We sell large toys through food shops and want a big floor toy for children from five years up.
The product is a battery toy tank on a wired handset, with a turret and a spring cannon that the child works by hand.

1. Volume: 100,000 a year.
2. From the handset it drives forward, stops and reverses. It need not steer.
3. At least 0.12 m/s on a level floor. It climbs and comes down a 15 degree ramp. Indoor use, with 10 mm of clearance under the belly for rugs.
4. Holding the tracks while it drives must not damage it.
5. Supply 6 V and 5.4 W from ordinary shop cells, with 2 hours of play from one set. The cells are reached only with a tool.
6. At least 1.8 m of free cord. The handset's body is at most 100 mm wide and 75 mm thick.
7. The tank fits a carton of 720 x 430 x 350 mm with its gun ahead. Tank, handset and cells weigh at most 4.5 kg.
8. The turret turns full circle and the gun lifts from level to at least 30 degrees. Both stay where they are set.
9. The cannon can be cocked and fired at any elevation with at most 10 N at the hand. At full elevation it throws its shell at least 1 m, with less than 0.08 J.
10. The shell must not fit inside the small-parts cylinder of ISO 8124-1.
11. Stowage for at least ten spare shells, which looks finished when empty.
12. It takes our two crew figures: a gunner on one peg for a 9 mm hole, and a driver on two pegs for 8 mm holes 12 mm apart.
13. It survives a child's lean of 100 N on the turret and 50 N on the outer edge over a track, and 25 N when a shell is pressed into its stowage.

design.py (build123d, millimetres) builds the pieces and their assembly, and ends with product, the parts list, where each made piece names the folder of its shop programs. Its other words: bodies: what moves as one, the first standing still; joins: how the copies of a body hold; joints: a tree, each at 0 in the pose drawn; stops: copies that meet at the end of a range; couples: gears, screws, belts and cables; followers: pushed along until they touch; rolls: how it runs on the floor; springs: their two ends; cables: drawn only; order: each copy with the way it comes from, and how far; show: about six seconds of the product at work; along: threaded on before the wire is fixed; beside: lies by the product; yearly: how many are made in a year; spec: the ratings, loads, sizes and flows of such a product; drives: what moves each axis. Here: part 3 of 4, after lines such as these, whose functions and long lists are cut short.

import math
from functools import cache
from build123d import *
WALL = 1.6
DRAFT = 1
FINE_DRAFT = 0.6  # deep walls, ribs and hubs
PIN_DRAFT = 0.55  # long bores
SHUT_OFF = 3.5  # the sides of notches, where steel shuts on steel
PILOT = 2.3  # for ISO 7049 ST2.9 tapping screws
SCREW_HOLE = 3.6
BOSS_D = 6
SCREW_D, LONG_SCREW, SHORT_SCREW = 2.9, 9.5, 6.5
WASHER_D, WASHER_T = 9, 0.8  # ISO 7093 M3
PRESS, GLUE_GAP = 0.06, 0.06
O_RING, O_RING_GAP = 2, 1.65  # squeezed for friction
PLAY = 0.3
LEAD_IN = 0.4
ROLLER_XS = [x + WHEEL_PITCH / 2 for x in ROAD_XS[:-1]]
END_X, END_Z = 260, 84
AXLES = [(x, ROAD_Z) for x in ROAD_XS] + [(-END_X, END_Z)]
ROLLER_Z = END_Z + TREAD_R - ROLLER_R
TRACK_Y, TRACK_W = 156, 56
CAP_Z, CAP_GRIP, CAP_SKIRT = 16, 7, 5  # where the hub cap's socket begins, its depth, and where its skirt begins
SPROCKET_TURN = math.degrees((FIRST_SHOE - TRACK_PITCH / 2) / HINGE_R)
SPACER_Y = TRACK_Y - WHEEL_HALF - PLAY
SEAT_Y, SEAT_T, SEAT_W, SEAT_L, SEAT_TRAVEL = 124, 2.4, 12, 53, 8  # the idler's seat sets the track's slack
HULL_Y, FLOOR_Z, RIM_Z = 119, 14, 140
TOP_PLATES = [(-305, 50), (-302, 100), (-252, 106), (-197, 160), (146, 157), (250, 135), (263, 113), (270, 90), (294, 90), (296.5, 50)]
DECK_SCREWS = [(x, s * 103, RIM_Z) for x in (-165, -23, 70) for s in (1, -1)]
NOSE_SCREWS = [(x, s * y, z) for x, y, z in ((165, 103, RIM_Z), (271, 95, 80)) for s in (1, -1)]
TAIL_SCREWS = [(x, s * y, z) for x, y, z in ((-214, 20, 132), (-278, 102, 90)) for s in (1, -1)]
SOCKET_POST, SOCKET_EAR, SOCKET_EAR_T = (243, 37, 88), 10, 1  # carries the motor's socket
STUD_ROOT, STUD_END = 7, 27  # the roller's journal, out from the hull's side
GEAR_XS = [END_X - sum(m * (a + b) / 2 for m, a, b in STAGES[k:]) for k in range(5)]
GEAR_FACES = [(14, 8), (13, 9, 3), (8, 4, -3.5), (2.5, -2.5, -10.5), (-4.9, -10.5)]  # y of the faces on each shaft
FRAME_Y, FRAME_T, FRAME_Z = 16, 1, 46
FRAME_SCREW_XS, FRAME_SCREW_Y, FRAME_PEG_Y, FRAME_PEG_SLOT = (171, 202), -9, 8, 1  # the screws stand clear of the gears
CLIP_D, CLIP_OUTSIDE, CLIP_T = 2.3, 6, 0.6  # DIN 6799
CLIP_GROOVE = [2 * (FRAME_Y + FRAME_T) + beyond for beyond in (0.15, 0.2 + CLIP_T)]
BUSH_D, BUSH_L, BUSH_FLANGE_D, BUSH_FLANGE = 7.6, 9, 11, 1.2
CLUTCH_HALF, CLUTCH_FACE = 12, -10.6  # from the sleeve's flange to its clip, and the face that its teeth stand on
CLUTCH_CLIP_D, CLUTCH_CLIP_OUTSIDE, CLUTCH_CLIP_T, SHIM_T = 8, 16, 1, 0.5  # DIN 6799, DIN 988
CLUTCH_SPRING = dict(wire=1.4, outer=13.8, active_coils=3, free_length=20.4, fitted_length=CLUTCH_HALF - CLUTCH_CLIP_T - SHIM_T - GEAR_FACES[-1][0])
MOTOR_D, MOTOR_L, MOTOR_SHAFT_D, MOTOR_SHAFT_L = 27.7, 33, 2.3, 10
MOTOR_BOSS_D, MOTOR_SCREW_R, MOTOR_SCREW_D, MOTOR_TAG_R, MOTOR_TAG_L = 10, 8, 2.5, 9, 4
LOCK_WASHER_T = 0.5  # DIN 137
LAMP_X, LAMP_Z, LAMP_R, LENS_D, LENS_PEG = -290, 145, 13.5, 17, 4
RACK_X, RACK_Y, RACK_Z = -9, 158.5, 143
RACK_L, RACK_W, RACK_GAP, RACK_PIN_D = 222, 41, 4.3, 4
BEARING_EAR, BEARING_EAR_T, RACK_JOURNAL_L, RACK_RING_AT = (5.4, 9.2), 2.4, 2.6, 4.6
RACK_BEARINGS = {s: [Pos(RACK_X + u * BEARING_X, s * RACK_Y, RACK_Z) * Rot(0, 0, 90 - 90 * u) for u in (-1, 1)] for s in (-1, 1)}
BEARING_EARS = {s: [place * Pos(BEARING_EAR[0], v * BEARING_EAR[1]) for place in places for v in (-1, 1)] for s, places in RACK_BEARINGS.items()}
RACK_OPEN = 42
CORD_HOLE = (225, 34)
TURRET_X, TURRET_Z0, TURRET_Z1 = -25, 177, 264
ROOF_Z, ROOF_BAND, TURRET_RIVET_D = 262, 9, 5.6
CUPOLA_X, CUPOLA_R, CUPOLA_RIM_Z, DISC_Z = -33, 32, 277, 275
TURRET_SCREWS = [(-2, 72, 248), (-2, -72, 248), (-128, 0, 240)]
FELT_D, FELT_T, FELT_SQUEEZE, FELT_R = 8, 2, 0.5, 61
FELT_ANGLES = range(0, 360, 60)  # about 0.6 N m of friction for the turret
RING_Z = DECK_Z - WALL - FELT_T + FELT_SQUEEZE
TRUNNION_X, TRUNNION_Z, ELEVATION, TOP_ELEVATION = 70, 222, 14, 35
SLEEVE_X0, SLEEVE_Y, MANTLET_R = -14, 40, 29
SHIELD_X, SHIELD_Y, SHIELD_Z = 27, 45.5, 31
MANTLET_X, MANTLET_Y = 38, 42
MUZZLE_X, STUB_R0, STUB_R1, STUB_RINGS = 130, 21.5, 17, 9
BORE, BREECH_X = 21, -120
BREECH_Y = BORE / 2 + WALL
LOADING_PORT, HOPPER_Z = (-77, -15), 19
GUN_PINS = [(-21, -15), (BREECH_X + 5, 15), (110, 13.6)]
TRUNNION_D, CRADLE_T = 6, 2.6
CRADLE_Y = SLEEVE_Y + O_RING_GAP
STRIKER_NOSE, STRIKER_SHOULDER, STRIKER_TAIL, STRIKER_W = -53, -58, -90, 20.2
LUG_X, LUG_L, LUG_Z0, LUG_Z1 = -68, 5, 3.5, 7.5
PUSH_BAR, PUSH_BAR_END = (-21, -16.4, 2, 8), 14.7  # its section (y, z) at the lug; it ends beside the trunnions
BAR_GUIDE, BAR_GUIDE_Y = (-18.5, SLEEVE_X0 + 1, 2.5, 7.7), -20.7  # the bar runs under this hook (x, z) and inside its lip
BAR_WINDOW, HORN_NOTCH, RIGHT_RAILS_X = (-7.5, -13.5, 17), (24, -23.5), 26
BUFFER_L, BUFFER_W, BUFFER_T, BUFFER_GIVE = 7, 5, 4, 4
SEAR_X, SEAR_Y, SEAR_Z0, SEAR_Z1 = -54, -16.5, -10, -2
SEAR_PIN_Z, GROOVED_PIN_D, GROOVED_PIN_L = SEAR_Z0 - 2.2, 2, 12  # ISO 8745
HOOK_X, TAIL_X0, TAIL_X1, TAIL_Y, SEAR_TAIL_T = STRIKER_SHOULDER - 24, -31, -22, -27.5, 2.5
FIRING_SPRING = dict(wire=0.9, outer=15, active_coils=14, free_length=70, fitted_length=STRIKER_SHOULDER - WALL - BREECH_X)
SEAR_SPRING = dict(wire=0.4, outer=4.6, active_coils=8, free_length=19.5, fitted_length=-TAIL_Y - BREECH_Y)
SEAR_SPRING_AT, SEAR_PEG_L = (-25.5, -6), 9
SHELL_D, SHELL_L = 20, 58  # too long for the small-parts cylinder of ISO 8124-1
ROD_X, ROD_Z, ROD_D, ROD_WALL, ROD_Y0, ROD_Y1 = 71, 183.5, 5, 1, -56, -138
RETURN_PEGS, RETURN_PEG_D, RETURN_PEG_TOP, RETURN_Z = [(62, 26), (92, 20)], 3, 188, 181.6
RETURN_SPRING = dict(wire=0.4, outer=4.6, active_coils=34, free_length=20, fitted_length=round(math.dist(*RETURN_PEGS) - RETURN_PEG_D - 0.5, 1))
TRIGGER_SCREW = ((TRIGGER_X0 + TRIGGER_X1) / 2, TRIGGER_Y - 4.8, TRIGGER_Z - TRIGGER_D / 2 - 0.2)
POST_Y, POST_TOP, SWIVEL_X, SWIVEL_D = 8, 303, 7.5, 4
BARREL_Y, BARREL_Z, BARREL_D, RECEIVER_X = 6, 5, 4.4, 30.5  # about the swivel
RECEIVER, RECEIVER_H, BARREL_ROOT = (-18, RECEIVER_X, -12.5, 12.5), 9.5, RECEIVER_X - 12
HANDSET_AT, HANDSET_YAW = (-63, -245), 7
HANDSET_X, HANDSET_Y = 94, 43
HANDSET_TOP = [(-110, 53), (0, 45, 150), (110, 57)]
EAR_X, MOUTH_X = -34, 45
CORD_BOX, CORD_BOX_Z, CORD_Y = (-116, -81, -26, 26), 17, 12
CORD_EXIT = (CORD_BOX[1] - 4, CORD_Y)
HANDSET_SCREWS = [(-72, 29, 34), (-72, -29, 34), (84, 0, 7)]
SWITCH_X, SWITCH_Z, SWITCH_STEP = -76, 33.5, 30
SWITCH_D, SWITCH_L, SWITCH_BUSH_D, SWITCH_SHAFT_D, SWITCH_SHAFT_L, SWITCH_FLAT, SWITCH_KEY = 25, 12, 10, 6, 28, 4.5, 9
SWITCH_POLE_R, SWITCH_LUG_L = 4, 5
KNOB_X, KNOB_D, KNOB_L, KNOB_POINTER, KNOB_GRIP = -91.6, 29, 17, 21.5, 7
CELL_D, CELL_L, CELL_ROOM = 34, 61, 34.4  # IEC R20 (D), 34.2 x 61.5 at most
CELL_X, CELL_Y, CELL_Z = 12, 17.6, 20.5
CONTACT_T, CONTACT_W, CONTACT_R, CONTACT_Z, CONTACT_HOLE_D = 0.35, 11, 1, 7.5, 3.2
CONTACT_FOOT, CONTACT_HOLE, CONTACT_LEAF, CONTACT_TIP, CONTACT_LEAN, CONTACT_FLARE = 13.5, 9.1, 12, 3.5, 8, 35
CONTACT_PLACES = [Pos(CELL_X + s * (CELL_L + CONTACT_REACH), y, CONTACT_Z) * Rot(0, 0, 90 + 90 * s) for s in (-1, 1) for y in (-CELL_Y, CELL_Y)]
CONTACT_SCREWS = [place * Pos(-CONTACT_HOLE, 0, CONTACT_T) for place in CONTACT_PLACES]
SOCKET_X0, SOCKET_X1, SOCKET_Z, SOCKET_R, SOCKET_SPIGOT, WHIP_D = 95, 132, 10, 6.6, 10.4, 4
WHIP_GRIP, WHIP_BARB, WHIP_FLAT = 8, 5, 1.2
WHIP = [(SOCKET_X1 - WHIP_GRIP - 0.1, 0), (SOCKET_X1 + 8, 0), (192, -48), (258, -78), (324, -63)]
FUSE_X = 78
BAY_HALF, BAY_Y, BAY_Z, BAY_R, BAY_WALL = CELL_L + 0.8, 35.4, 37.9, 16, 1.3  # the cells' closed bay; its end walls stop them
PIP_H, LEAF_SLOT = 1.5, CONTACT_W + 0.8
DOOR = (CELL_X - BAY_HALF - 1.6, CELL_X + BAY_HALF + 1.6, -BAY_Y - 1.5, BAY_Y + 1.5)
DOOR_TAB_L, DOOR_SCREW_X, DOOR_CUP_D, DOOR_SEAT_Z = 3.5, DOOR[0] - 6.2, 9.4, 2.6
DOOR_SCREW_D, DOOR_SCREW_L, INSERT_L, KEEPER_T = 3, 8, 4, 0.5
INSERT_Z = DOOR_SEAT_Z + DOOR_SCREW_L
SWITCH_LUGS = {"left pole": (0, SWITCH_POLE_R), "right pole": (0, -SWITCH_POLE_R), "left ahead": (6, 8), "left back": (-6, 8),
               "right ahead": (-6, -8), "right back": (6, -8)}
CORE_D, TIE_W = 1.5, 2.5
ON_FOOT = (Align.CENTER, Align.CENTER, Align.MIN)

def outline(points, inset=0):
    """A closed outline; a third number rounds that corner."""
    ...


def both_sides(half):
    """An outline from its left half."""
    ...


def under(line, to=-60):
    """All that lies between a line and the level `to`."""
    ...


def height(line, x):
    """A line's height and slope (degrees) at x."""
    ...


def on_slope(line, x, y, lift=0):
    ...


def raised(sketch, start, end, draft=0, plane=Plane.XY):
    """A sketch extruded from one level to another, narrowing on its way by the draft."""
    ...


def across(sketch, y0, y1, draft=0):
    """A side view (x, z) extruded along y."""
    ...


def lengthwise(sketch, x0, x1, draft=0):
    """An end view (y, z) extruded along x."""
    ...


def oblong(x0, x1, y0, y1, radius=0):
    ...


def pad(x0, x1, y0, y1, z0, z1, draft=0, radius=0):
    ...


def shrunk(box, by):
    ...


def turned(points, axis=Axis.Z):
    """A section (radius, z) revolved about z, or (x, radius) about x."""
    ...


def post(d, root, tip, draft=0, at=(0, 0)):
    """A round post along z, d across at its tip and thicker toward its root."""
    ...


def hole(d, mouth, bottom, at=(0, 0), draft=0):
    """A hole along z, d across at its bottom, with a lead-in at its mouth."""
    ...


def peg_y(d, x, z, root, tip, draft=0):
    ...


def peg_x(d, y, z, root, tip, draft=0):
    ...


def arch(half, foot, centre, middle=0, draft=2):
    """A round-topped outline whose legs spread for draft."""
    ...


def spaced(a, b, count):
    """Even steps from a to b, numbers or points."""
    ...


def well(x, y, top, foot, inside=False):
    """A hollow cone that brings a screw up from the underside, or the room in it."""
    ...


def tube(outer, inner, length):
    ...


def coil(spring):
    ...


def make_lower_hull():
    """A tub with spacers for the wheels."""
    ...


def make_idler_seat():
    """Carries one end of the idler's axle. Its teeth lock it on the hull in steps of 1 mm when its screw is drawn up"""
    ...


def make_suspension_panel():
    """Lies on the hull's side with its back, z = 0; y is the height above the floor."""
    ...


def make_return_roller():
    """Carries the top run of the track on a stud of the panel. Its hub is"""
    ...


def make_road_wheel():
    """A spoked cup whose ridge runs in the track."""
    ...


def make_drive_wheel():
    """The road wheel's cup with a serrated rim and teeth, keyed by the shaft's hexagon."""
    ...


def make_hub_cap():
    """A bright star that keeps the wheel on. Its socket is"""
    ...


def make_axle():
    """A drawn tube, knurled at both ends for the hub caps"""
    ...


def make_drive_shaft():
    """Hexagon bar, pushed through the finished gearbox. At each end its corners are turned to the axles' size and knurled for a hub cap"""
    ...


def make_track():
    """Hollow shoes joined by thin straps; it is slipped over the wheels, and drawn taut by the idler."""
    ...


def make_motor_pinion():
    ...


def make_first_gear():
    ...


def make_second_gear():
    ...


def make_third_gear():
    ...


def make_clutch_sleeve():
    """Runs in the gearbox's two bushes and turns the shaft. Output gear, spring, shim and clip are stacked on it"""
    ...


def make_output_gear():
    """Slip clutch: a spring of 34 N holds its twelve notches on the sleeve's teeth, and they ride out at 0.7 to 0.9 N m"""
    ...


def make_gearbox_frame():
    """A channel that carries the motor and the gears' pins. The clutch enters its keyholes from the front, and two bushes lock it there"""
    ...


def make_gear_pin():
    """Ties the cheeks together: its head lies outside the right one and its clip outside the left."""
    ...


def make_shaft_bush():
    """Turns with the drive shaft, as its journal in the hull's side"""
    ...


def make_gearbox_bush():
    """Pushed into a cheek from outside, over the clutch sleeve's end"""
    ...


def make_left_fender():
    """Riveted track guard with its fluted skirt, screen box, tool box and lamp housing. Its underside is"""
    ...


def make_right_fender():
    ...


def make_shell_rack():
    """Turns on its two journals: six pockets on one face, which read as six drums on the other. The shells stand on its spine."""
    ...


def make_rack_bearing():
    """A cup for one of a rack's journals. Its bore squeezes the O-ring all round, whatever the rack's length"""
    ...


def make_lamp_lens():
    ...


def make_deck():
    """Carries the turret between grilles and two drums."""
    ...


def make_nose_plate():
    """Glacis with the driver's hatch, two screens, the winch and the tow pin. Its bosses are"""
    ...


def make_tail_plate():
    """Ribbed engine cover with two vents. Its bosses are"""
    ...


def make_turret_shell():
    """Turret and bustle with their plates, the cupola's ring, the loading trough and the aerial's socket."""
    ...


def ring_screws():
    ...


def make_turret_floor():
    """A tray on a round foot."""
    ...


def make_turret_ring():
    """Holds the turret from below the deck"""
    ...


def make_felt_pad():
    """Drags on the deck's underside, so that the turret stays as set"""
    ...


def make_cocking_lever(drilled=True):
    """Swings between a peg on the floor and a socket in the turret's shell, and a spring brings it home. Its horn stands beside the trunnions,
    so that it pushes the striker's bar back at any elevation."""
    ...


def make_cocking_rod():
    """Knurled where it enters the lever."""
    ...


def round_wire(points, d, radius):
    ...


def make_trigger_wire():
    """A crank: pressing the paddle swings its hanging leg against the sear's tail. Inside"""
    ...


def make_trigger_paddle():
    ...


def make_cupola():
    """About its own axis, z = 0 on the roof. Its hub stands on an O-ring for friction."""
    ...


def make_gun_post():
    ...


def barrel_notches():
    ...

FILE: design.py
def make_machine_gun():
    """About its swivel pin, z = 0 on the post."""
    top = RECEIVER_H
    with BuildPart() as gun:
        add([pad(*RECEIVER, 0, top, 4, 1), pad(6, RECEIVER_X - 1, -3, 3, top - 1, top + 1.4, 10),
             *[pad(-21.5, -17, s * 9 - 1.5, s * 9 + 1.5, 0, top - 1, 4) for s in (1, -1)]])
        add(turned([(0, top - 1), (10.5, top - 1), (10.5, top + 1), (8.6, top + 1), (8.4, top + 4), (7, top + 4), (0, top + 1.8)]))  # ammunition drum
        add([pad(*shrunk(RECEIVER, 1.5), 0, top - 1.5, 4), post(13, top - 2, top + 0.4, 4), *barrel_notches()], mode=Mode.SUBTRACT)
        add([pad(-0.8, 0.8, -11.4, 11.4, top + 1, 0, FINE_DRAFT) & pad(*shrunk(RECEIVER, 0.3), 0, top + 1, 0),
             turned([(0, top + 1), (SWIVEL_D / 2 + 0.1, top + 1), (SWIVEL_D / 2, 0), (SWIVEL_D / 2 - 0.2, -19.5), (SWIVEL_D / 2 - 0.6, -20),
                     (0, -20)])])
    return gun.part


def make_twin_barrels():
    r, root, tip = BARREL_D / 2, BARREL_ROOT, RECEIVER_X + 37
    rings = [p for x in spaced(RECEIVER_X + 3, RECEIVER_X + 18, 4) for p in ((x - 1.2, r), (x - 0.4, r + 1.1), (x + 0.4, r + 1.1), (x + 1.2, r))]
    with BuildPart() as barrels:
        with Locations((0, BARREL_Y), (0, -BARREL_Y)):
            add(turned([(root, 0), (root, r), *rings, (tip - 8, r - 0.2), (tip - 8, r), (tip - LEAD_IN, r), (tip, r - LEAD_IN), (tip, 0)], Axis.X))
            add(post(1.4, 0, r + 2.6, 6, (tip - 4, 0)))  # fore sight
        add([peg_y(2.4, x, 0, -BARREL_Y, BARREL_Y) for x in (root + 2, RECEIVER_X + 15.5)])
    return barrels.part


# ---------------------------------------------------------------- cannon, about its trunnions

def stub_section(less):
    """Outside, the stub falls in rings from its root to its mouth."""
    x0 = MANTLET_X + 15
    if less:
        return [(x0, 0), (x0, STUB_R0 - less - 0.3), (MUZZLE_X - less, STUB_R1 - less), (MUZZLE_X - less, 0)]
    xs, rs = spaced(MANTLET_X + MANTLET_R, MUZZLE_X, STUB_RINGS + 1), spaced(STUB_R0 - 0.6, STUB_R1, STUB_RINGS + 1)
    return [(x0, 0), (x0, STUB_R0), *[p for x, r in zip(xs[:-1], rs) for p in ((x, r + 0.15), (x + 0.4, r - 0.15))], (MUZZLE_X, STUB_R1, 0.8),
            (MUZZLE_X, 0)]


def gun_mass(less):
    """Sleeve, mantlet drum, stub and breech on the right of the bore; with `less`, the room in them."""
    r, half = MANTLET_R - less, BREECH_Y - less
    with BuildPart() as drum:
        add(across(outline([(SHIELD_X + 0.5, -r), (MANTLET_X + r, -r, r - 0.5), (MANTLET_X + r, r, r - 0.5), (SHIELD_X + 0.5, r)]), 0,
                   less - MANTLET_Y, DRAFT))
        fillet([e for e in drum.edges().group_by(Axis.Y)[0] if e.center().X > SHIELD_X + 3], 4 - less)
    with BuildPart() as mass:
        add([across(outline([(SLEEVE_X0 + less, -r, 15 - less), (SHIELD_X + 3, -r), (SHIELD_X + 3, r), (SLEEVE_X0 + less, r, 15 - less)]), 0,
                    less - SLEEVE_Y, DRAFT), drum.part,
             across(oblong(BREECH_X - WALL + less, SLEEVE_X0 + 4, -half - 0.1, half + 0.1), 0, -half, FINE_DRAFT),
             turned(stub_section(less), Axis.X) & across(oblong(0, MUZZLE_X - less, -30, 30), 0, -30, FINE_DRAFT)])
        split(bisect_by=Plane.XZ)
    return mass.part


def loading_port():
    return across(oblong(*LOADING_PORT, 0, HOPPER_Z + 2), 0, -BORE / 2, 3)


def gun_half(rails_x):
    rail = (BORE / 2) / math.sqrt(2)
    with BuildPart() as rails:  # the shell runs on the edges of four ribs
        add([across(oblong(rails_x, MUZZLE_X + 2, *sorted((s * rail, s * (rail + 2.2)))), -MANTLET_Y, -rail, FINE_DRAFT) for s in (1, -1)])
        add(gun_mass(1), mode=Mode.INTERSECT)
        add(pad(BREECH_X, SLEEVE_X0 + 0.5, -50, 0, -20, 20), mode=Mode.SUBTRACT)
    with BuildPart() as half:
        add([gun_mass(0), across(oblong(SHIELD_X - 0.6, SHIELD_X + 2.4, -SHIELD_Z, SHIELD_Z), 0, -SHIELD_Y, FINE_DRAFT),
             across(outline([(SHIELD_X + 1, -14), (MANTLET_X + 12, -14, 13.5), (MANTLET_X + 12, 14, 13.5), (SHIELD_X + 1, 14)]), 1 - MANTLET_Y,
                    -MANTLET_Y - 1.8, 20),
             across(oblong(LOADING_PORT[0] - 1.4, SLEEVE_X0 + 1.5, BORE / 2, HOPPER_Z), 0, -BREECH_Y, FINE_DRAFT),  # keeps a dropped shell from rolling off the breech
             peg_y(TRUNNION_D, 0, 0, 1 - SLEEVE_Y, -CRADLE_Y - CRADLE_T),
             *[peg_y(2.4, SHIELD_X + 2.2, s * (SHIELD_Z - 5), 6 - MANTLET_Y, 0.8 - SHIELD_Y, DRAFT) for s in (1, -1)],  # the shield's bolts
             *[across(oblong(x - 3.2, x + 3.2, z - 3.2, z + 3.2, 1.5), 0, -2.8) for x, z in GUN_PINS[:2]]])
        add([gun_mass(WALL), peg_x(BORE, 0, 0, MUZZLE_X - 3, MUZZLE_X + 1), loading_port()], mode=Mode.SUBTRACT)
        add([rails.part, peg_y(TRUNNION_D, 0, 0, 1 - SLEEVE_Y, 6.5 - SLEEVE_Y, FINE_DRAFT),
             across(oblong(GUN_PINS[2][0] - 2.2, GUN_PINS[2][0] + 2.2, 11.4, 19), 0, -12, DRAFT) & gun_mass(1)])
        add(Rot(90, 0, 0) * hole(PILOT, CRADLE_Y + CRADLE_T, CRADLE_Y + CRADLE_T - LONG_SCREW), mode=Mode.SUBTRACT)
    return half.part


def breech_windows():
    """For the striker's lug and the sear's hook."""
    return [pad(BREECH_X - WALL, LUG_X + BUFFER_GIVE, -BREECH_Y - 1, -9, LUG_Z0 - PLAY, LUG_Z1 + PLAY),
            pad(HOOK_X - 1, HOOK_X + 5.5, -BREECH_Y - 1, -9, SEAR_Z0 - PLAY, SEAR_Z1 + PLAY)]


def bar_window():
    """The striker's bar enters the sleeve here, and the cocking lever's horn follows it out."""
    x, y, z = BAR_WINDOW
    return across(oblong(SLEEVE_X0 - 2, x, -MANTLET_R - 6, z), y, -SLEEVE_Y - 20, -SHUT_OFF)


def bar_guide():
    """A hook beside the bar's window. It takes the horn's thrust upward, and keeps the bar's end in line with the horn."""
    x0, x1, low, _ = BAR_GUIDE
    return across(oblong(x0, x1, low, BORE / 2 + 0.1), 0.5 - BREECH_Y, BAR_GUIDE_Y - WALL, FINE_DRAFT)


def bar_guide_room():
    """The bar's way under the hook, open through the breech's wall."""
    x0, x1, low, high = BAR_GUIDE
    return across(oblong(x0, x1 + 1, low, high), BAR_GUIDE_Y, -9, -SHUT_OFF)


def breech_mouth():
    """The right half is open at the back, where the striker slides in; the left half's end wall closes it."""
    return across(oblong(BREECH_X - 5, BREECH_X + 0.1, -BREECH_Y - 2, BREECH_Y + 2), 0, -SLEEVE_Y, -SHUT_OFF)


def horn_notch():
    x, y = HORN_NOTCH
    return across(oblong(BAR_WINDOW[0] - 1.5, x, -MANTLET_R - 4, -20), 0, y, SHUT_OFF)


def sear_pin_hole():
    return post(GROOVED_PIN_D, -40, SEAR_Z1 + 3, at=(SEAR_X, SEAR_Y))

def make_right_gun_half():
    """Carries the sear, the striker's buffer and the guide for its bar. The breech"""
    with BuildPart() as half:
        add(gun_half(RIGHT_RAILS_X))
        add([bar_window(), horn_notch(), breech_mouth()], mode=Mode.SUBTRACT)
        add([*[across(oblong(SEAR_X - 4, SEAR_X + 4, z, z + 2), 0.5 - BREECH_Y, SEAR_Y - 3.5, FINE_DRAFT) for z in (SEAR_PIN_Z, SEAR_Z1 + 0.2)],
             peg_y(3.2, *SEAR_SPRING_AT, 0.5 - BREECH_Y, -BREECH_Y - SEAR_PEG_L, DRAFT), bar_guide(),
             pad(LUG_X + BUFFER_L, LUG_X + BUFFER_L + 3.5, -BREECH_Y - 3.4, 0.5 - BREECH_Y, LUG_Z0 - 0.8, LUG_Z1 + 1.5),
             across(oblong(BREECH_X + 2, SLEEVE_X0 + 1, LUG_Z1 + 0.8, BORE / 2 + 0.1), 0.5 - BREECH_Y, -BREECH_Y - 3.4, FINE_DRAFT)])  # the rib bridges the slot and the loading port
        add([*breech_windows(), bar_guide_room(), sear_pin_hole(),
             *[Pos(x, 0, z) * Rot(90, 0, 0) * post(d, 0, 2.8) for (x, z), d in zip(GUN_PINS, (2.7, 2.7, 2.2))]], mode=Mode.SUBTRACT)
    return half.part


def make_left_gun_half():
    with BuildPart() as half:
        add(gun_half(SLEEVE_X0 - 2))
        mirror(about=Plane.XZ, mode=Mode.REPLACE)
        add([*[peg_y(1.9, x, z, 0.5, -2.4, 2) for x, z in GUN_PINS],
             across(oblong(BREECH_X - WALL, BREECH_X, -BREECH_Y, BREECH_Y), 0, -BREECH_Y, FINE_DRAFT)])
    return half.part


def make_striker():
    """A square cup over the firing spring. Its nose spans the shell's rim, and a bar reaches from its lug to the cocking lever's horn.
    Silicone grease on the cup, its shoulder, the bar and the bar's end"""
    half, lug = STRIKER_W / 2, LUG_X - LUG_L
    with BuildPart() as striker:
        add([*[lengthwise(oblong(-half, half, -half, half, 1), lug, end, 0.5) for end in (STRIKER_SHOULDER, STRIKER_TAIL)],
             lengthwise(oblong(-6, 6, 0.3 - half, half - 0.3, 1), STRIKER_SHOULDER - 1, STRIKER_NOSE, DRAFT),
             pad(lug, LUG_X, PUSH_BAR[1] - 1, 1 - half, LUG_Z0, LUG_Z1), lengthwise(oblong(*PUSH_BAR), lug, PUSH_BAR_END, 0.52)])
        add([lengthwise(oblong(1.6 - half, half - 1.6, 1.6 - half, half - 1.6, 1), STRIKER_TAIL, STRIKER_SHOULDER - WALL, 0.5),
             lengthwise(oblong(-4.2, 4.2, 2.1 - half, half - 2.1, 1), STRIKER_SHOULDER - 3, STRIKER_NOSE - WALL, DRAFT)], mode=Mode.SUBTRACT)
    return striker.part


def make_striker_buffer():
    """The lug lands on it after each shot"""
    with BuildPart() as buffer:
        Box(BUFFER_L, BUFFER_W, BUFFER_T, align=(Align.MIN, Align.CENTER, Align.MIN))
    return buffer.part


def make_sear():
    """Its hook rides on the striker's side, and drops in ahead of the shoulder when that is drawn past"""
    tip, bar = -STRIKER_W / 2 + 0.1, 1.5
    with BuildPart() as sear:
        add(raised(outline([(HOOK_X, SEAR_Y - bar), (SEAR_X + 3, SEAR_Y - bar), (TAIL_X0, TAIL_Y - SEAR_TAIL_T), (TAIL_X1, TAIL_Y - SEAR_TAIL_T),
                            (TAIL_X1, TAIL_Y), (TAIL_X0, TAIL_Y), (SEAR_X + 3, SEAR_Y + bar),
                            (HOOK_X + 4.5, SEAR_Y + bar), (HOOK_X + 3, tip), (HOOK_X, tip)]), SEAR_Z0, SEAR_Z1, FINE_DRAFT))
        add(post(5.6, SEAR_Z0, SEAR_Z1, FINE_DRAFT, (SEAR_X, SEAR_Y)))
        add(pad(TAIL_X0 + 0.2, TAIL_X1 - 0.2, TAIL_Y - SEAR_TAIL_T + 0.2, TAIL_Y - 0.2, SEAR_Z1, 13, FINE_DRAFT))
        add(hole(GROOVED_PIN_D + 0.25, SEAR_Z0, SEAR_Z1, (SEAR_X, SEAR_Y)), mode=Mode.SUBTRACT)
    return sear.part


def make_shell():
    """The cannon's round: a light, soft cup with a blunt nose."""
    r, t = SHELL_D / 2, 1.2
    with BuildPart() as shell:
        add(turned([(r, 0), (r - 0.5, SHELL_L - 6, 9), (4, SHELL_L, 3), (0, SHELL_L), (0, SHELL_L - t), (3.4, SHELL_L - t, 2),
                    (r - t - 0.5, SHELL_L - 6.6, 8), (r - t, 0)]))
    return shell.part


# ---------------------------------------------------------------- handset

def handset_domes(less):
    ear = [(0, -4), (34, -4), (33.4, -0.3), (30.4, 2.2, 6), (27, 14, 8), (22, 18.5, 2.5), (0, 12)]
    mouth = [(0, -4), (32, -4), (31.4, -0.3), (27.8, 2.2, 5), (25.5, 9.5, 3), (21, 9.5, 1.5), (19, 6.5), (0, 4)]
    if less:
        ear = [(0, -6), (29.8, -6), (28.6, 2), (25.4, 13, 6), (21.4, 16.2), (0, 10.1)]
        mouth = [(0, -6), (27.3, -6), (26, 2), (24.2, 7.7), (22, 7.7), (20, 4.8), (0, 2.2)]
    return [on_slope(HANDSET_TOP, x, 0) * turned(section) for x, section in ((EAR_X, ear), (MOUTH_X, mouth))]


@cache
def handset_mass(less):
    with BuildPart() as mass:
        for z, box, radius in ((WALL, (-HANDSET_X, HANDSET_X, -HANDSET_Y, HANDSET_Y), 7), (60, (-82, 80, -36, 36), 6.5)):
            with BuildSketch(Plane.XY.offset(z)):
                add(oblong(*shrunk(box, less), radius - less))
        loft(ruled=True)
        add(across(under([(x, z - less, *r) for x, z, *r in HANDSET_TOP], 0), -60, 60), mode=Mode.INTERSECT)
        fillet([e for e in mass.edges() if e.bounding_box().min.Z > 38 and e.distance_to((e.center().X * 0.9, 0, e.center().Z)) > 3], 3.6 - less)
        add(handset_domes(less))
    return mass.part


def handset_notches():
    """For the cord box and the switch's shaft."""
    half = CORD_BOX[3] + PLAY
    return [lengthwise(outline([(-half - 0.6, 0), (half + 0.6, 0), (half - 0.5, CORD_BOX_Z + PLAY), (0.5 - half, CORD_BOX_Z + PLAY)]), -140, -80),
            lengthwise(arch(SWITCH_SHAFT_D / 2 + 0.5, 0, SWITCH_Z, draft=SHUT_OFF), -140, -80)]


def socket_hole():
    return peg_x(SOCKET_SPIGOT + 0.2, 0, SOCKET_Z, SOCKET_X0 - 7, SOCKET_X0 + 1)


def make_handset_body():
    """A dummy field radio with a pierced earpiece and a slotted mouthpiece. Its bosses are"""
    ear_z = height(HANDSET_TOP, EAR_X)[0]
    with BuildPart() as body:
        add([handset_mass(0), pad(-HANDSET_X - 0.6, HANDSET_X + 0.6, -HANDSET_Y - 0.6, HANDSET_Y + 0.6, WALL, WALL + 1.6, 10, 7.6),
             peg_x(SOCKET_SPIGOT + 3.6, 0, SOCKET_Z, SOCKET_X0 - 6, SOCKET_X0, 2)])
        add([handset_mass(WALL), *handset_notches(), socket_hole()], mode=Mode.SUBTRACT)
        add([post(BOSS_D + 0.3, 62, z, FINE_DRAFT, (x, y)) & handset_mass(0.6) for x, y, z in HANDSET_SCREWS])
        holes = [post(2.6, ear_z + 6, ear_z + 22, at=(EAR_X + 1 + p.position.X, p.position.Y))
                 for p in PolarLocations(15, 8, start_angle=22.5).local_locations] + [post(4.4, ear_z + 6, ear_z + 22, at=(EAR_X + 1, 0))]
        slots = [pad(MOUTH_X - (half := math.sqrt(18.5**2 - y**2)), MOUTH_X + half, y - 1.1, y + 1.1, 62, 48, FINE_DRAFT) for y in spaced(-15, 15, 7)]
        add([*holes, *slots, *[hole(PILOT, z, min(z + 26, 46), (x, y)) for x, y, z in HANDSET_SCREWS]], mode=Mode.SUBTRACT)
    return body.part


def cord_box_room():
    return pad(*shrunk(CORD_BOX, WALL), 0, CORD_BOX_Z - WALL, 2, 1.2)


def cord_notch():
    return lengthwise(arch(2, -1, 2, CORD_Y), CORD_BOX[0] - 30, CORD_BOX[0] + 4)


def cell_bay(wall=0):
    """The room for the cells, or with `wall` its outside."""
    lean, y, top = math.tan(math.radians(DRAFT)), BAY_Y + wall, BAY_Z + wall
    half = BAY_HALF + wall + CELL_Z * lean
    with BuildPart() as bay:
        add(lengthwise(outline([(-y - 0.25, 0), (y + 0.25, 0), (y - 0.15, top, BAY_R + wall), (0.15 - y, top, BAY_R + wall)]), -HANDSET_X, HANDSET_X))
        add(pad(CELL_X - half, CELL_X + half, -HANDSET_Y, HANDSET_Y, 0, top + 1, DRAFT), mode=Mode.INTERSECT)
    return bay.part


def shoulder_stops():
    """At the plus end of each row, two ribs stop the cell by its shoulder."""
    face = BAY_HALF - PIP_H + (CELL_Z - 8) * math.tan(math.radians(DRAFT))
    rib = across(outline([(BAY_HALF + 0.5, WALL + 1), (face, 8), (face - 0.55, BAY_Z + 1), (BAY_HALF + 0.5, BAY_Z + 1)]), -HANDSET_Y, HANDSET_Y)
    return [Pos(CELL_X, 0) * Rot(0, 0, turn) * (rib & pad(0, HANDSET_X, y - 1, y + 1, BAY_Z + 1, WALL, FINE_DRAFT)) & cell_bay(0.5)
            for turn in (0, 180) for y in (CELL_Y - 10, CELL_Y + 10)]


def leaf_slots():
    """The contacts' leaves stand in these; the two at the far end also take the door's tabs."""
    return [Pos(CELL_X, y) * Rot(0, 0, turn) * pad(BAY_HALF - 0.4, BAY_HALF + 6, -LEAF_SLOT / 2, LEAF_SLOT / 2, low, BAY_Z + 3, -SHUT_OFF)
            for turn, low in ((0, WALL), (180, 2 * WALL)) for y in (-CELL_Y, CELL_Y)]


def door_shape(fuller):
    """The door's plate and the cup for its screw's head, or with `fuller` the recess for them."""
    with BuildPart() as door:
        add([pad(*shrunk(DOOR, -fuller), 0, WALL, radius=1 + fuller),
             pad(DOOR_SCREW_X, DOOR[0] + 1, 0.3 - DOOR_CUP_D / 2 - fuller, DOOR_CUP_D / 2 - 0.3 + fuller, 0, WALL),
             post(DOOR_CUP_D + 2 * fuller, 0, DOOR_SEAT_Z + WALL, 2, (DOOR_SCREW_X, 0))])
    return door.part


def door_recess():
    return [door_shape(PLAY), post(7, 0, DOOR_SEAT_Z + WALL + 2 * KEEPER_T, at=(DOOR_SCREW_X, 0))]


def make_battery_door():
    """Hooks in with two tabs and is held by one captive screw."""
    x, saddle_z = DOOR_SCREW_X, 10
    with BuildPart() as saddles:
        add([pad(CELL_X + u - 0.6, CELL_X + u + 0.6, 1 - BAY_Y, BAY_Y - 1, 1, saddle_z, FINE_DRAFT) for u in (-48, -14, 14, 48)])
        add([peg_x(CELL_ROOM, y, CELL_Z + (CELL_ROOM - CELL_D) / 2, *DOOR[:2]) for y in (-CELL_Y, CELL_Y)], mode=Mode.SUBTRACT)
        add(pad(CELL_X - 56, CELL_X + 52, -0.65, 0.65, 1, saddle_z, FINE_DRAFT))
    tab = outline([(DOOR[1] - 2, 1), (DOOR[1], 1), (DOOR[1], WALL + 0.1), (DOOR[1] + DOOR_TAB_L, WALL + 0.1), (DOOR[1] + DOOR_TAB_L, 2 * WALL - 0.5),
                   (DOOR[1], 2 * WALL + 0.1), (DOOR[1] - 2, 2 * WALL + 0.1)])
    with BuildPart() as door:
        add([door_shape(0), saddles.part, *[across(tab, y - 5, y + 5) for y in (-CELL_Y, CELL_Y)]])
        add([post(6.4, 0, DOOR_SEAT_Z, 2, (x, 0)), post(DOOR_SCREW_D + 0.6, 0, 2 * DOOR_SEAT_Z, at=(x, 0))], mode=Mode.SUBTRACT)
    return door.part


def make_handset_base():
    """Carries the cord box. Its cell bay"""
    base = (-HANDSET_X, HANDSET_X, -HANDSET_Y, HANDSET_Y)
    with BuildPart() as lip:
        add(pad(*shrunk(base, WALL + 0.5), WALL, 4.4, 12, 4.8))
        add(pad(*shrunk(base, WALL + 2.3), WALL, 4.4, 0, 3), mode=Mode.SUBTRACT)
    with BuildPart() as bay:  # with the door's seat, and a boss for its screw's insert
        add([cell_bay(BAY_WALL), pad(DOOR[0] - 1.8, DOOR[1] + 1.8, 3.4 - HANDSET_Y, HANDSET_Y - 3.4, 1, 2 * WALL, radius=2),
             post(DOOR_CUP_D + 3.4, 1, DOOR_SEAT_Z + 2 * WALL, 2, (DOOR_SCREW_X, 0)), post(8, 1, INSERT_Z, DRAFT, (DOOR_SCREW_X, 0))])
    with BuildPart() as panel:  # carries the switch, keyed by the flats of its bush
        add(pad(SWITCH_X - 2.25, SWITCH_X + 0.25, -14.8, 14.8, 1, SWITCH_Z + 7, 0.52))
        gusset = across(outline([(SWITCH_X - 1, 1), (SWITCH_X + 9, 1), (SWITCH_X + 6, SWITCH_Z - 10), (SWITCH_X - 1, SWITCH_Z + 6)]), -20, 20)
        add([gusset & pad(SWITCH_X - 2, SWITCH_X + 10, s * 13.6 - 0.9, s * 13.6 + 0.9, 1, SWITCH_Z + 6, FINE_DRAFT) for s in (1, -1)])
        add(Pos(0, 0, SWITCH_Z) * Rot(180, 0, 0) * lengthwise(arch(SWITCH_KEY / 2 + 0.05, -9, 1.2), -90, -70), mode=Mode.SUBTRACT)
        add([pad(CORD_BOX[1] - 1, SWITCH_X - 1, y - 0.7, y + 0.7, 1, CORD_BOX_Z - 1, FINE_DRAFT) for y in (-7, 7)])
    bosses = [(place.position.X, place.position.Y) for place in CONTACT_SCREWS]
    with BuildPart() as tray:
        add(pad(*base, 0, WALL, radius=7))
        add(bay.part - leaf_slots())
        add([lip.part, panel.part, pad(*CORD_BOX, 0, CORD_BOX_Z, 2, 3), post(8, CORD_BOX_Z - 1, CORD_BOX_Z + 0.7, at=(-106, -14)),
             pad(-97, -94, -23, -15, CORD_BOX_Z - 1, CORD_BOX_Z + 6, 2),
             *[well(*screw, 0) for screw in HANDSET_SCREWS], *[post(BOSS_D + 0.5, 1, CONTACT_Z, FINE_DRAFT, at) for at in bosses],
             *[place * pad(1 - CONTACT_FOOT, 3.6 - CONTACT_HOLE, s * (CONTACT_W / 2 + 0.8) - 0.6, s * (CONTACT_W / 2 + 0.8) + 0.6, 1 - CONTACT_Z,
                           CONTACT_T - 0.05, FINE_DRAFT) for place in CONTACT_PLACES for s in (1, -1)]])
        add([cord_box_room(), cord_notch(), post(3.8, CORD_BOX_Z - 3, CORD_BOX_Z, at=CORD_EXIT),
             *[well(*screw, 0, inside=True) for screw in HANDSET_SCREWS],
             *[post(SCREW_HOLE, z - 3, z, at=(x, y)) for x, y, z in HANDSET_SCREWS], *[hole(PILOT, CONTACT_Z, 0.8, at) for at in bosses],
             cell_bay(), *door_recess(), post(DOOR_SCREW_D + 0.4, 0, INSERT_Z, at=(DOOR_SCREW_X, 0)),
             post(DOOR_SCREW_D + 1, INSERT_Z, INSERT_Z - INSERT_L, at=(DOOR_SCREW_X, 0))], mode=Mode.SUBTRACT)
        add(shoulder_stops())
    return tray.part


def make_cell_contact():
    """A leaf on a long screwed foot; both spring, so that its crest presses on cells of 59.5 to 61.5"""
    outer = CONTACT_R + CONTACT_T
    with BuildPart() as contact:
        with BuildSketch(Plane.XZ):
            with BuildLine():
                foot = Line((-CONTACT_FOOT, 0), (0, 0))
                heel = JernArc(foot @ 1, foot % 1, outer, 90 - CONTACT_LEAN)
                leaf = Line(heel @ 1, heel @ 1 + heel % 1 * CONTACT_LEAF)
                crest = JernArc(leaf @ 1, leaf % 1, outer, CONTACT_FLARE)
                Line(crest @ 1, crest @ 1 + crest % 1 * CONTACT_TIP)
                offset(amount=CONTACT_T, side=Side.LEFT)
            make_face()
        extrude(amount=CONTACT_W / 2, both=True)
        add(post(CONTACT_HOLE_D, 0, CONTACT_T, at=(-CONTACT_HOLE, 0)), mode=Mode.SUBTRACT)
    return contact.part


def make_knob():
    r, flat = KNOB_D / 2, SWITCH_FLAT - SWITCH_SHAFT_D / 2
    seat, ease = SWITCH_SHAFT_L + KNOB_X - SWITCH_X, GLUE_GAP / 2 + KNOB_GRIP * math.tan(math.radians(PIN_DRAFT))
    with BuildPart() as knob:
        add(turned([(0, 0), (r - 0.8, 0), (r - 2.4, KNOB_L - 2, 2.5), (0, KNOB_L - 1)]))
        with PolarLocations(0, 12, start_angle=15):
            add(raised(outline(both_sides([(r - 3, 1.6), (r + 0.2, 1.6)])), 0, KNOB_L - 5, 4))
        add(across(outline([(0, KNOB_L - 3), (r - 2, 0), (KNOB_POINTER, 0), (KNOB_POINTER - 2, KNOB_L, 2), (0, KNOB_L)]), -5, 5)
            & pad(-5, 30, -2.2, 2.2, 0, KNOB_L, 2))  # pointer
        add(turned([(4.7, 0), (r - 2.4, 0), (r - 4, KNOB_L - 3.6), (5, KNOB_L - 3.2)]), mode=Mode.SUBTRACT)
        add(post(10, 0, seat - KNOB_GRIP + 0.2), mode=Mode.SUBTRACT)
        with BuildSketch(Plane.XY.offset(seat - KNOB_GRIP)):
            Circle(SWITCH_SHAFT_D / 2 + ease)
            add(oblong(flat + ease, 5, -5, 5), mode=Mode.SUBTRACT)
        extrude(amount=KNOB_GRIP, taper=PIN_DRAFT, mode=Mode.SUBTRACT)
    return knob.part


def make_aerial_socket():
    length, r = SOCKET_X1 - SOCKET_X0, SOCKET_SPIGOT / 2
    with BuildPart() as socket:
        add(turned([(0, -5), (r - 0.1, -5), (r, 0), (SOCKET_R, 0), (6.4, 11), (5.9, 11), (5.7, 23), (5.3, 23), (5, length), (0, length)]))
        add([post(6.6, -5, length - WHIP_GRIP, DRAFT), hole(WHIP_D + 0.1, length, length - WHIP_GRIP)], mode=Mode.SUBTRACT)
        add(pad(-3, -WHIP_FLAT - 0.08, -2, 2, length - WHIP_GRIP, length - LEAD_IN))  # keys the whip
    return socket.part


def whip_tip():
    return Pos(*WHIP[-1]) * Rot(0, 90, 0)


def whip_cup():
    return whip_tip() * turned([(0, 4), (2.4, 6), (3, 10), (0, 10)])


def make_handset_aerial():
    """A soft whip with a blunt end, and a flat and a barb that hold it in its socket."""
    with BuildPart() as whip:
        add(round_wire([(x, y, 0) for x, y in WHIP], WHIP_D, 12))
        add(whip_tip() * turned([(0, -1), (WHIP_D / 2 + 0.5, -1), (5.6, 6.5, 2), (4.6, 10), (0, 10)]))
        add(turned([(WHIP[0][0] - 3, 0), (WHIP[0][0] - 3, WHIP_D / 2 - 0.3), (WHIP[0][0] - 0.5, WHIP_BARB / 2), (WHIP[0][0], WHIP_BARB / 2),
                    (WHIP[0][0], 0)], Axis.X))
        add([whip_cup(), pad(WHIP[0][0] - 4, SOCKET_X1, -3, 3, WHIP_FLAT, 3)], mode=Mode.SUBTRACT)
    return whip.part


# ---------------------------------------------------------------- bought parts

def make_screw(d, length, head_d, head_h):
    with BuildPart() as screw:
        add(turned([(0, -length), (d / 4, -length), (d / 2, d / 2 - length), (d / 2, 0), (head_d / 2, 0), (head_d / 2, head_h, 0.45 * head_h),
                    (0, head_h)]))
        with PolarLocations(0, 2, angular_range=180):
            add(pad(-0.28 * head_d, 0.28 * head_d, -0.35, 0.35, 0.4 * head_h, head_h), mode=Mode.SUBTRACT)
    return screw.part


def make_grooved_pin():
    """Half of its length is grooved, and grips in the first hole that it enters"""
    with BuildPart() as pin:
        Cylinder(GROOVED_PIN_D / 2, GROOVED_PIN_L, align=ON_FOOT)
        chamfer(pin.edges().filter_by(GeomType.CIRCLE), 0.2)
    return pin.part


def make_insert():
    with BuildPart() as insert:
        add(post(DOOR_SCREW_D + 1, 0, -INSERT_L))
        Hole(DOOR_SCREW_D / 2)
    return insert.part


def make_cable_tie():
    """Drawn tight round the cord, it anchors it behind a hole"""
    with BuildPart() as tie:
        add([post(2 * CORE_D + 2, -TIE_W / 2, TIE_W / 2), pad(-2.5, 2.5, CORE_D + 0.5, CORE_D + 4.1, -2.35, 2.35, radius=0.8)])
        Hole(CORE_D)
    return tie.part


def make_clip(groove, outside, thick):
    with BuildPart() as clip:
        add(tube(outside, groove, thick))
        add(pad(0, outside, -0.42 * groove, 0.42 * groove, 0, thick), mode=Mode.SUBTRACT)
    return clip.part


def make_motor_socket():
    """Two poles, keyed, with an ear for one screw; about that screw, z = 0 on the post."""
    with BuildPart() as socket:
        add([pad(-4, 4, SOCKET_EAR - 5.5, SOCKET_EAR + 5.5, -6, 6), pad(-4, 4, -4, SOCKET_EAR, 0, SOCKET_EAR_T, radius=2),
             *[pad(-0.2, 0.2, SOCKET_EAR + y - 0.7, SOCKET_EAR + y + 0.7, -9, -6) for y in (-2, 2)]])
        add([plug_body(0.05), post(3.2, 0, SOCKET_EAR_T)], mode=Mode.SUBTRACT)
    return socket.part


def plug_body(fuller=0):
    with BuildPart() as plug:
        add(pad(*shrunk((-2.2, 2.2, SOCKET_EAR - 4.2, SOCKET_EAR + 4.2), -fuller), -2, 12))
        add(pad(*shrunk((2, 3, SOCKET_EAR - 1, SOCKET_EAR + 1), -fuller), -2, 12))  # key
    return plug.part


def make_cord_plug():
    """Its two contacts are crimped on the cord, passed through the nose plate's hole and clicked into it."""
    return plug_body()


def make_o_ring(inside):
    with BuildPart() as ring:
        Torus((inside + O_RING) / 2, O_RING / 2)
    return ring.part


def make_motor():
    with BuildPart() as motor:
        add(turned([(0, -MOTOR_L - 2), (4, -MOTOR_L - 2), (4, -MOTOR_L), (MOTOR_D / 2, -MOTOR_L), (MOTOR_D / 2, 0, 0.9), (MOTOR_BOSS_D / 2, 0),
                    (MOTOR_BOSS_D / 2, 2), (0, 2)]))
        add([pad(s * MOTOR_TAG_R - 0.2, s * MOTOR_TAG_R + 0.2, -1.4, 1.4, -MOTOR_L, -MOTOR_L - MOTOR_TAG_L) for s in (1, -1)])
        add([post(MOTOR_SHAFT_D + 0.04, -6, 2), *[post(MOTOR_SCREW_D, -4, 0, at=(s * MOTOR_SCREW_R, 0)) for s in (1, -1)]], mode=Mode.SUBTRACT)
    return motor.part


def make_motor_shaft():
    with BuildPart() as shaft:
        add(post(MOTOR_SHAFT_D, -5.9, MOTOR_SHAFT_L))
        chamfer(shaft.edges().group_by(Axis.Z)[-1], 0.2)
    return shaft.part


def make_leaded_disc(d, thick, span):
    """A disc capacitor or resettable fuse with its two legs spread along x."""
    with BuildPart() as disc:
        add([peg_y(d, 0, d / 2 - 0.5, -thick / 2, thick / 2), peg_x(0.6, 0, 0.3, -span / 2, span / 2)])
    return disc.part


def make_cell():
    with BuildPart() as cell:
        add(turned([(0, 0), (CELL_D / 2, 0, 0.8), (CELL_D / 2, CELL_L - PIP_H, 0.8), (4.5, CELL_L - PIP_H), (4.5, CELL_L), (0, CELL_L)]))
    return cell.part


def make_switch():
    with BuildPart() as switch:
        add(turned([(0, -SWITCH_L), (SWITCH_D / 2, -SWITCH_L), (SWITCH_D / 2, -0.6), (6.5, -0.6), (6.5, 0), (0, 0)]))
        add(post(SWITCH_BUSH_D, 0, 7) & pad(-6, 6, -SWITCH_KEY / 2, SWITCH_KEY / 2, 0, 7))
        add([pad(x - 1, x + 1, y - 0.25, y + 0.25, -SWITCH_L, -SWITCH_L - SWITCH_LUG_L) for x, y in SWITCH_LUGS.values()])
        add(post(SWITCH_SHAFT_D + 0.1, -4, 7), mode=Mode.SUBTRACT)
    return switch.part


def make_switch_shaft():
    with BuildPart() as shaft:
        add(turned([(0, -4), (SWITCH_SHAFT_D / 2, -4), (SWITCH_SHAFT_D / 2, SWITCH_SHAFT_L - 0.5), (SWITCH_SHAFT_D / 2 - 0.5, SWITCH_SHAFT_L),
                    (0, SWITCH_SHAFT_L)]))
        add(pad(SWITCH_FLAT - SWITCH_SHAFT_D / 2, 5, -5, 5, SWITCH_SHAFT_L - 10, SWITCH_SHAFT_L), mode=Mode.SUBTRACT)
    return shaft.part


def make_switch_nut():
    with BuildPart() as nut:
        with BuildSketch():
            RegularPolygon(6.5, 6, major_radius=False, rotation=30)
            Circle(SWITCH_BUSH_D / 2, mode=Mode.SUBTRACT)
        extrude(amount=2)
    return nut.part


# ---------------------------------------------------------------- where each copy stands

def outward(x, y, z):
    """The piece's z points away from the tank's middle, its y up."""
    return Pos(x, y, z) * Rot(0, 0, 180 * (y > 0)) * Rot(90, 0, 0)


def from_below(x, y, z):
    return Pos(x, y, z) * Rot(180, 0, 0)


TO_LEFT, TO_FRONT, TO_REAR = Rot(-90, 0, 0), Rot(0, 90, 0), Rot(0, -90, 0)
SIDES = (-1, 1)  # right, left
GUN = Pos(TRUNNION_X, 0, TRUNNION_Z) * Rot(0, -ELEVATION, 0)
HANDSET = Pos(*HANDSET_AT) * Rot(0, 0, HANDSET_YAW)
SWITCH = HANDSET * Pos(SWITCH_X, 0, SWITCH_Z) * TO_REAR
MOTOR = Pos(GEAR_XS[0], FRAME_Y + FRAME_T, END_Z) * Rot(90, 0, 90)
GEARS = [Pos(x, 0, END_Z) * TO_LEFT for x in GEAR_XS]
SHAFT = GEARS[-1] * Rot(0, 0, SPROCKET_TURN)
WHEELS = [(x, s * TRACK_Y, z) for x, z in AXLES for s in SIDES]
ROLLERS = [(x, s * HULL_Y, ROLLER_Z) for x in ROLLER_XS for s in SIDES]
CAPS = [outward(x, s * TRACK_Y, z) * Pos(0, 0, CAP_Z) for x, z in [*AXLES, (END_X, END_Z)] for s in SIDES]
BUSHES = [SHAFT * Rot(90 + 90 * s, 0, 0) * Pos(0, 0, BUSH_FLANGE - SPACER_Y) for s in SIDES]
GEARBOX_BUSHES = [outward(END_X, s * (FRAME_Y + FRAME_T), END_Z) * Rot(180, 0, 0) for s in SIDES]
MOTOR_SOCKET = Pos(*SOCKET_POST)
CELLS = [HANDSET * Pos(CELL_X + s * k * CELL_L, s * CELL_Y, CELL_Z) * Rot(0, s * 90, 0) for s in SIDES for k in (-1, 0)]
TRACKS = [Pos(0, s * TRACK_Y) * Rot(90, 0, 0) for s in SIDES]
RETURN_WAY = (Vector(RETURN_PEGS[1]) - Vector(RETURN_PEGS[0])).normalized()
RETURN_PLACE = Location(Plane(Vector(*RETURN_PEGS[0], RETURN_Z) + RETURN_WAY * (RETURN_PEG_D / 2 + 0.25), z_dir=RETURN_WAY))
SEATS = [Pos(-END_X, s * SEAT_Y, END_Z) * Rot(-90 * s, 0, 0) for s in SIDES]
TIES = [Pos(*CORD_HOLE, height(TOP_PLATES, CORD_HOLE[0])[0] - WALL - 3), HANDSET * Pos(*CORD_EXIT, CORD_BOX_Z + 2.4)]
WASHERS = {"rollers": [outward(*at) * Pos(0, 0, STUD_END) for at in ROLLERS],
           "seats": [place * Pos(SEAT_L, 0, SEAT_T) for place in SEATS],
           "trigger": [from_below(*TRIGGER_SCREW)],
           "cupola": [Pos(CUPOLA_X, 0, DISC_Z)],
           "trunnions": [outward(TRUNNION_X, s * (CRADLE_Y + CRADLE_T), TRUNNION_Z) for s in SIDES]}
SHORT_SCREWS = {"contacts": [HANDSET * place for place in CONTACT_SCREWS], "socket": [MOTOR_SOCKET * Pos(0, 0, SOCKET_EAR_T)]}
LONG_SCREWS = {**{key: [place * Pos(0, 0, WASHER_T) for place in places] for key, places in WASHERS.items()},
               **{key: [from_below(x, y, z - WALL) for x, y, z in places]
                  for key, places in (("deck", DECK_SCREWS), ("nose", NOSE_SCREWS), ("tail", TAIL_SCREWS))},
               **{key: [from_below(*(ear.position - (0, 0, BEARING_EAR_T / 2))) for ear in BEARING_EARS[s]]
                  for key, s in zip(("right rack", "left rack"), SIDES)},
               "gearbox": [Pos(x, FRAME_SCREW_Y, FRAME_Z + FRAME_T) for x in FRAME_SCREW_XS],
               "turret": [from_below(x, y, z - WALL) for x, y, z in TURRET_SCREWS],
               "ring": [from_below(x, y, RING_Z - WALL) for x, y in ring_screws()],
               "handset": [HANDSET * from_below(x, y, z - WALL) for x, y, z in HANDSET_SCREWS]}

if __name__ == "__main__":
    road_wheel, drive_wheel, hub_cap, axle, track = make_road_wheel(), make_drive_wheel(), make_hub_cap(), make_axle(), make_track()
    panel, roller, bush, gear_pin, rack, lens = make_suspension_panel(), make_return_roller(), make_shaft_bush(), make_gear_pin(), make_shell_rack(), make_lamp_lens()
    long_screw, short_screw = (make_screw(SCREW_D, length, 5.5, 2.4) for length in (LONG_SCREW, SHORT_SCREW))
    motor_screw, washer, clip = make_screw(MOTOR_SCREW_D, 4, 5, 2.1), tube(WASHER_D, 3.2, WASHER_T), make_clip(CLIP_D, CLIP_OUTSIDE, CLIP_T)
    gearbox_bush, cell, contact = make_gearbox_bush(), make_cell(), make_cell_contact()
    seat, felt_pad, lock_washer = make_idler_seat(), make_felt_pad(), tube(6, 2.7, LOCK_WASHER_T)
    gun_ring, rack_ring, rack_bearing, tie = make_o_ring(TRUNNION_D), make_o_ring(RACK_PIN_D), make_rack_bearing(), make_cable_tie()
    assembly = Compound(children=[
        Location() * make_lower_hull(),  # Lower hull-1
        *[outward(0, s * HULL_Y, 0) * panel for s in SIDES],  # Suspension panel
        *[outward(*at) * roller for at in ROLLERS],  # Return roller
        *[place * seat for place in SEATS],  # Idler seat
        *[Pos(x, 0, z) * TO_LEFT * axle for x, z in AXLES],  # Axle
        *[outward(*at) * road_wheel for at in WHEELS],  # Road wheel
        *[outward(END_X, s * TRACK_Y, END_Z) * Rot(0, 0, s * SPROCKET_TURN) * drive_wheel for s in SIDES],  # Drive wheel
        *[place * hub_cap for place in CAPS],  # Hub cap
        *[place * track for place in TRACKS],  # Track
        Location() * make_gearbox_frame(),  # Gearbox frame-1
        MOTOR * make_motor(),  # Motor-1
        MOTOR * make_motor_shaft(),  # Motor shaft-1
        *[MOTOR * Pos(s * MOTOR_SCREW_R, 0, FRAME_T) * lock_washer for s in SIDES],  # Spring washer
        *[MOTOR * Pos(s * MOTOR_SCREW_R, 0, FRAME_T + LOCK_WASHER_T) * motor_screw for s in SIDES],  # Motor screw
        MOTOR * Pos(0, 0, -MOTOR_L - MOTOR_TAG_L) * Rot(180, 0, 0) * make_leaded_disc(5, 2.5, 2 * MOTOR_TAG_R + 1),  # Capacitor-1
        GEARS[0] * make_motor_pinion(),  # Motor pinion-1

        GEARS[1] * make_first_gear(),  # First gear-1
        GEARS[2] * make_second_gear(),  # Second gear-1
        GEARS[3] * make_third_gear(),  # Third gear-1
        GEARS[4] * make_output_gear(),  # Output gear-1
        *[place * Pos(0, 0, -FRAME_Y - FRAME_T) * gear_pin for place in GEARS[1:4]],  # Gear pin
        *[place * Pos(0, 0, CLIP_GROOVE[0] - FRAME_Y - FRAME_T) * Rot(0, 0, 90) * clip for place in GEARS[1:4]],  # E-clip
        SHAFT * make_clutch_sleeve(),  # Clutch sleeve-1
        *[place * gearbox_bush for place in GEARBOX_BUSHES],  # Gearbox bush
        SHAFT * make_drive_shaft(),  # Drive shaft-1
        *[place * bush for place in BUSHES],  # Shaft bush
        GEARS[4] * Pos(0, 0, GEAR_FACES[4][0]) * coil(CLUTCH_SPRING),  # Clutch spring-1
        GEARS[4] * Pos(0, 0, CLUTCH_HALF - CLUTCH_CLIP_T - SHIM_T) * tube(16, 10, SHIM_T),  # Clutch washer-1
        GEARS[4] * Pos(0, 0, CLUTCH_HALF - CLUTCH_CLIP_T) * Rot(0, 0, 90) * make_clip(CLUTCH_CLIP_D, CLUTCH_CLIP_OUTSIDE, CLUTCH_CLIP_T),  # Clutch clip-1
        MOTOR_SOCKET * make_motor_socket(),  # Motor socket-1
        MOTOR_SOCKET * make_cord_plug(),  # Cord plug-1
        Location() * make_right_fender(),  # Right fender-1
        Location() * make_left_fender(),  # Left fender-1
        *[Pos(RACK_X, s * RACK_Y, RACK_Z) * Rot(turn, 0, 0) * rack for s, turn in zip(SIDES, (180 + RACK_OPEN, 0))],  # Shell rack
        *[place * Pos(RACK_RING_AT, 0) * TO_FRONT * rack_ring for s in SIDES for place in RACK_BEARINGS[s]],  # Rack O-ring
        *[place * rack_bearing for s in SIDES for place in RACK_BEARINGS[s]],  # Rack bearing
        *[Pos(LAMP_X, s * TRACK_Y, LAMP_Z + 1) * TO_REAR * lens for s in SIDES],  # Lamp lens
        Location() * make_deck(),  # Deck-1
        Location() * make_nose_plate(),  # Nose plate-1
        Location() * make_tail_plate(),  # Tail plate-1
        Location() * make_turret_floor(),  # Turret floor-1
        Location() * make_turret_shell(),  # Turret shell-1
        Pos(TURRET_X, 0, RING_Z) * make_turret_ring(),  # Turret ring-1
        *[Pos(TURRET_X, 0, RING_Z) * Rot(0, 0, angle) * Pos(FELT_R, 0) * felt_pad for angle in FELT_ANGLES],  # Felt pad
        Location() * make_cocking_lever(),  # Cocking lever-1
        RETURN_PLACE * coil(RETURN_SPRING),  # Return spring-1
        outward(ROD_X, ROD_Y0, ROD_Z) * make_cocking_rod(),  # Cocking rod-1
        Location() * make_trigger_wire(),  # Trigger wire-1
        Location() * make_trigger_paddle(),  # Trigger paddle-1
        Pos(CUPOLA_X, 0, ROOF_Z) * make_cupola(),  # Cupola-1
        Pos(CUPOLA_X, 0, ROOF_Z + O_RING_GAP / 2) * gun_ring,  # Cupola O-ring-1
        Location() * make_gun_post(),  # Gun post-1
        Pos(SWIVEL_X, 0, POST_TOP) * make_machine_gun(),  # Machine gun-1
        Pos(SWIVEL_X, 0, POST_TOP + BARREL_Z) * make_twin_barrels(),  # Twin barrels-1
        GUN * make_right_gun_half(),  # Right gun half-1
        GUN * make_left_gun_half(),  # Left gun half-1
        *[outward(TRUNNION_X, s * (SLEEVE_Y + O_RING_GAP / 2), TRUNNION_Z) * gun_ring for s in SIDES],  # Trunnion O-ring
        GUN * make_striker(),  # Striker-1
        GUN * Pos(BREECH_X, 0, 0) * TO_FRONT * coil(FIRING_SPRING),  # Firing spring-1
        GUN * outward(LUG_X, -BREECH_Y, (LUG_Z0 + LUG_Z1) / 2) * make_striker_buffer(),  # Striker buffer-1
        GUN * make_sear(),  # Sear-1
        GUN * Pos(SEAR_X, SEAR_Y, SEAR_PIN_Z) * make_grooved_pin(),  # Sear pin-1
        GUN * outward(SEAR_SPRING_AT[0], -BREECH_Y, SEAR_SPRING_AT[1]) * coil(SEAR_SPRING),  # Sear spring-1
        GUN * Pos(STRIKER_NOSE + 0.05, 0, (SHELL_D - BORE) / 2) * TO_FRONT * make_shell(),  # Shell-1
        HANDSET * make_handset_base(),  # Handset base-1
        HANDSET * make_handset_body(),  # Handset body-1
        *[HANDSET * place * contact for place in CONTACT_PLACES],  # Cell contact
        *[place * cell for place in CELLS],  # D cell
        HANDSET * make_battery_door(),  # Battery door-1
        HANDSET * from_below(DOOR_SCREW_X, 0, DOOR_SEAT_Z) * make_screw(DOOR_SCREW_D, DOOR_SCREW_L, 5.6, 2.4),  # Door screw-1
        HANDSET * Pos(DOOR_SCREW_X, 0, DOOR_SEAT_Z + WALL + KEEPER_T / 2) * tube(6, DOOR_SCREW_D, KEEPER_T),  # Retaining washer-1
        HANDSET * Pos(DOOR_SCREW_X, 0, INSERT_Z) * make_insert(),  # Door insert-1
        HANDSET * Pos(FUSE_X, 0, CONTACT_Z + CONTACT_T) * Rot(0, 0, 90) * make_leaded_disc(9, 3, 2 * CELL_Y + CONTACT_W),  # Fuse-1
        SWITCH * make_switch(),  # Switch-1
        SWITCH * make_switch_shaft(),  # Switch shaft-1
        SWITCH * Pos(0, 0, 2) * make_switch_nut(),  # Switch nut-1
        HANDSET * Pos(KNOB_X, 0, SWITCH_Z) * TO_REAR * make_knob(),  # Knob-1
        HANDSET * Pos(SOCKET_X0, 0, SOCKET_Z) * TO_FRONT * make_aerial_socket(),  # Aerial socket-1
        HANDSET * Pos(0, 0, SOCKET_Z) * make_handset_aerial(),  # Handset aerial-1
        *[place * tie for place in TIES],  # Cable tie
        *[place * washer for places in WASHERS.values() for place in places],  # Washer
        *[place * short_screw for places in SHORT_SCREWS.values() for place in places],  # Short screw
        *[place * long_screw for places in LONG_SCREWS.values() for place in places],  # Long screw
    ])


# ---------------------------------------------------------------- product

def copies(name, *numbers):
    return [f"{name}-{n}" for n in numbers or (1,)]


def ones(*names):
    return [f"{name}-1" for name in names]
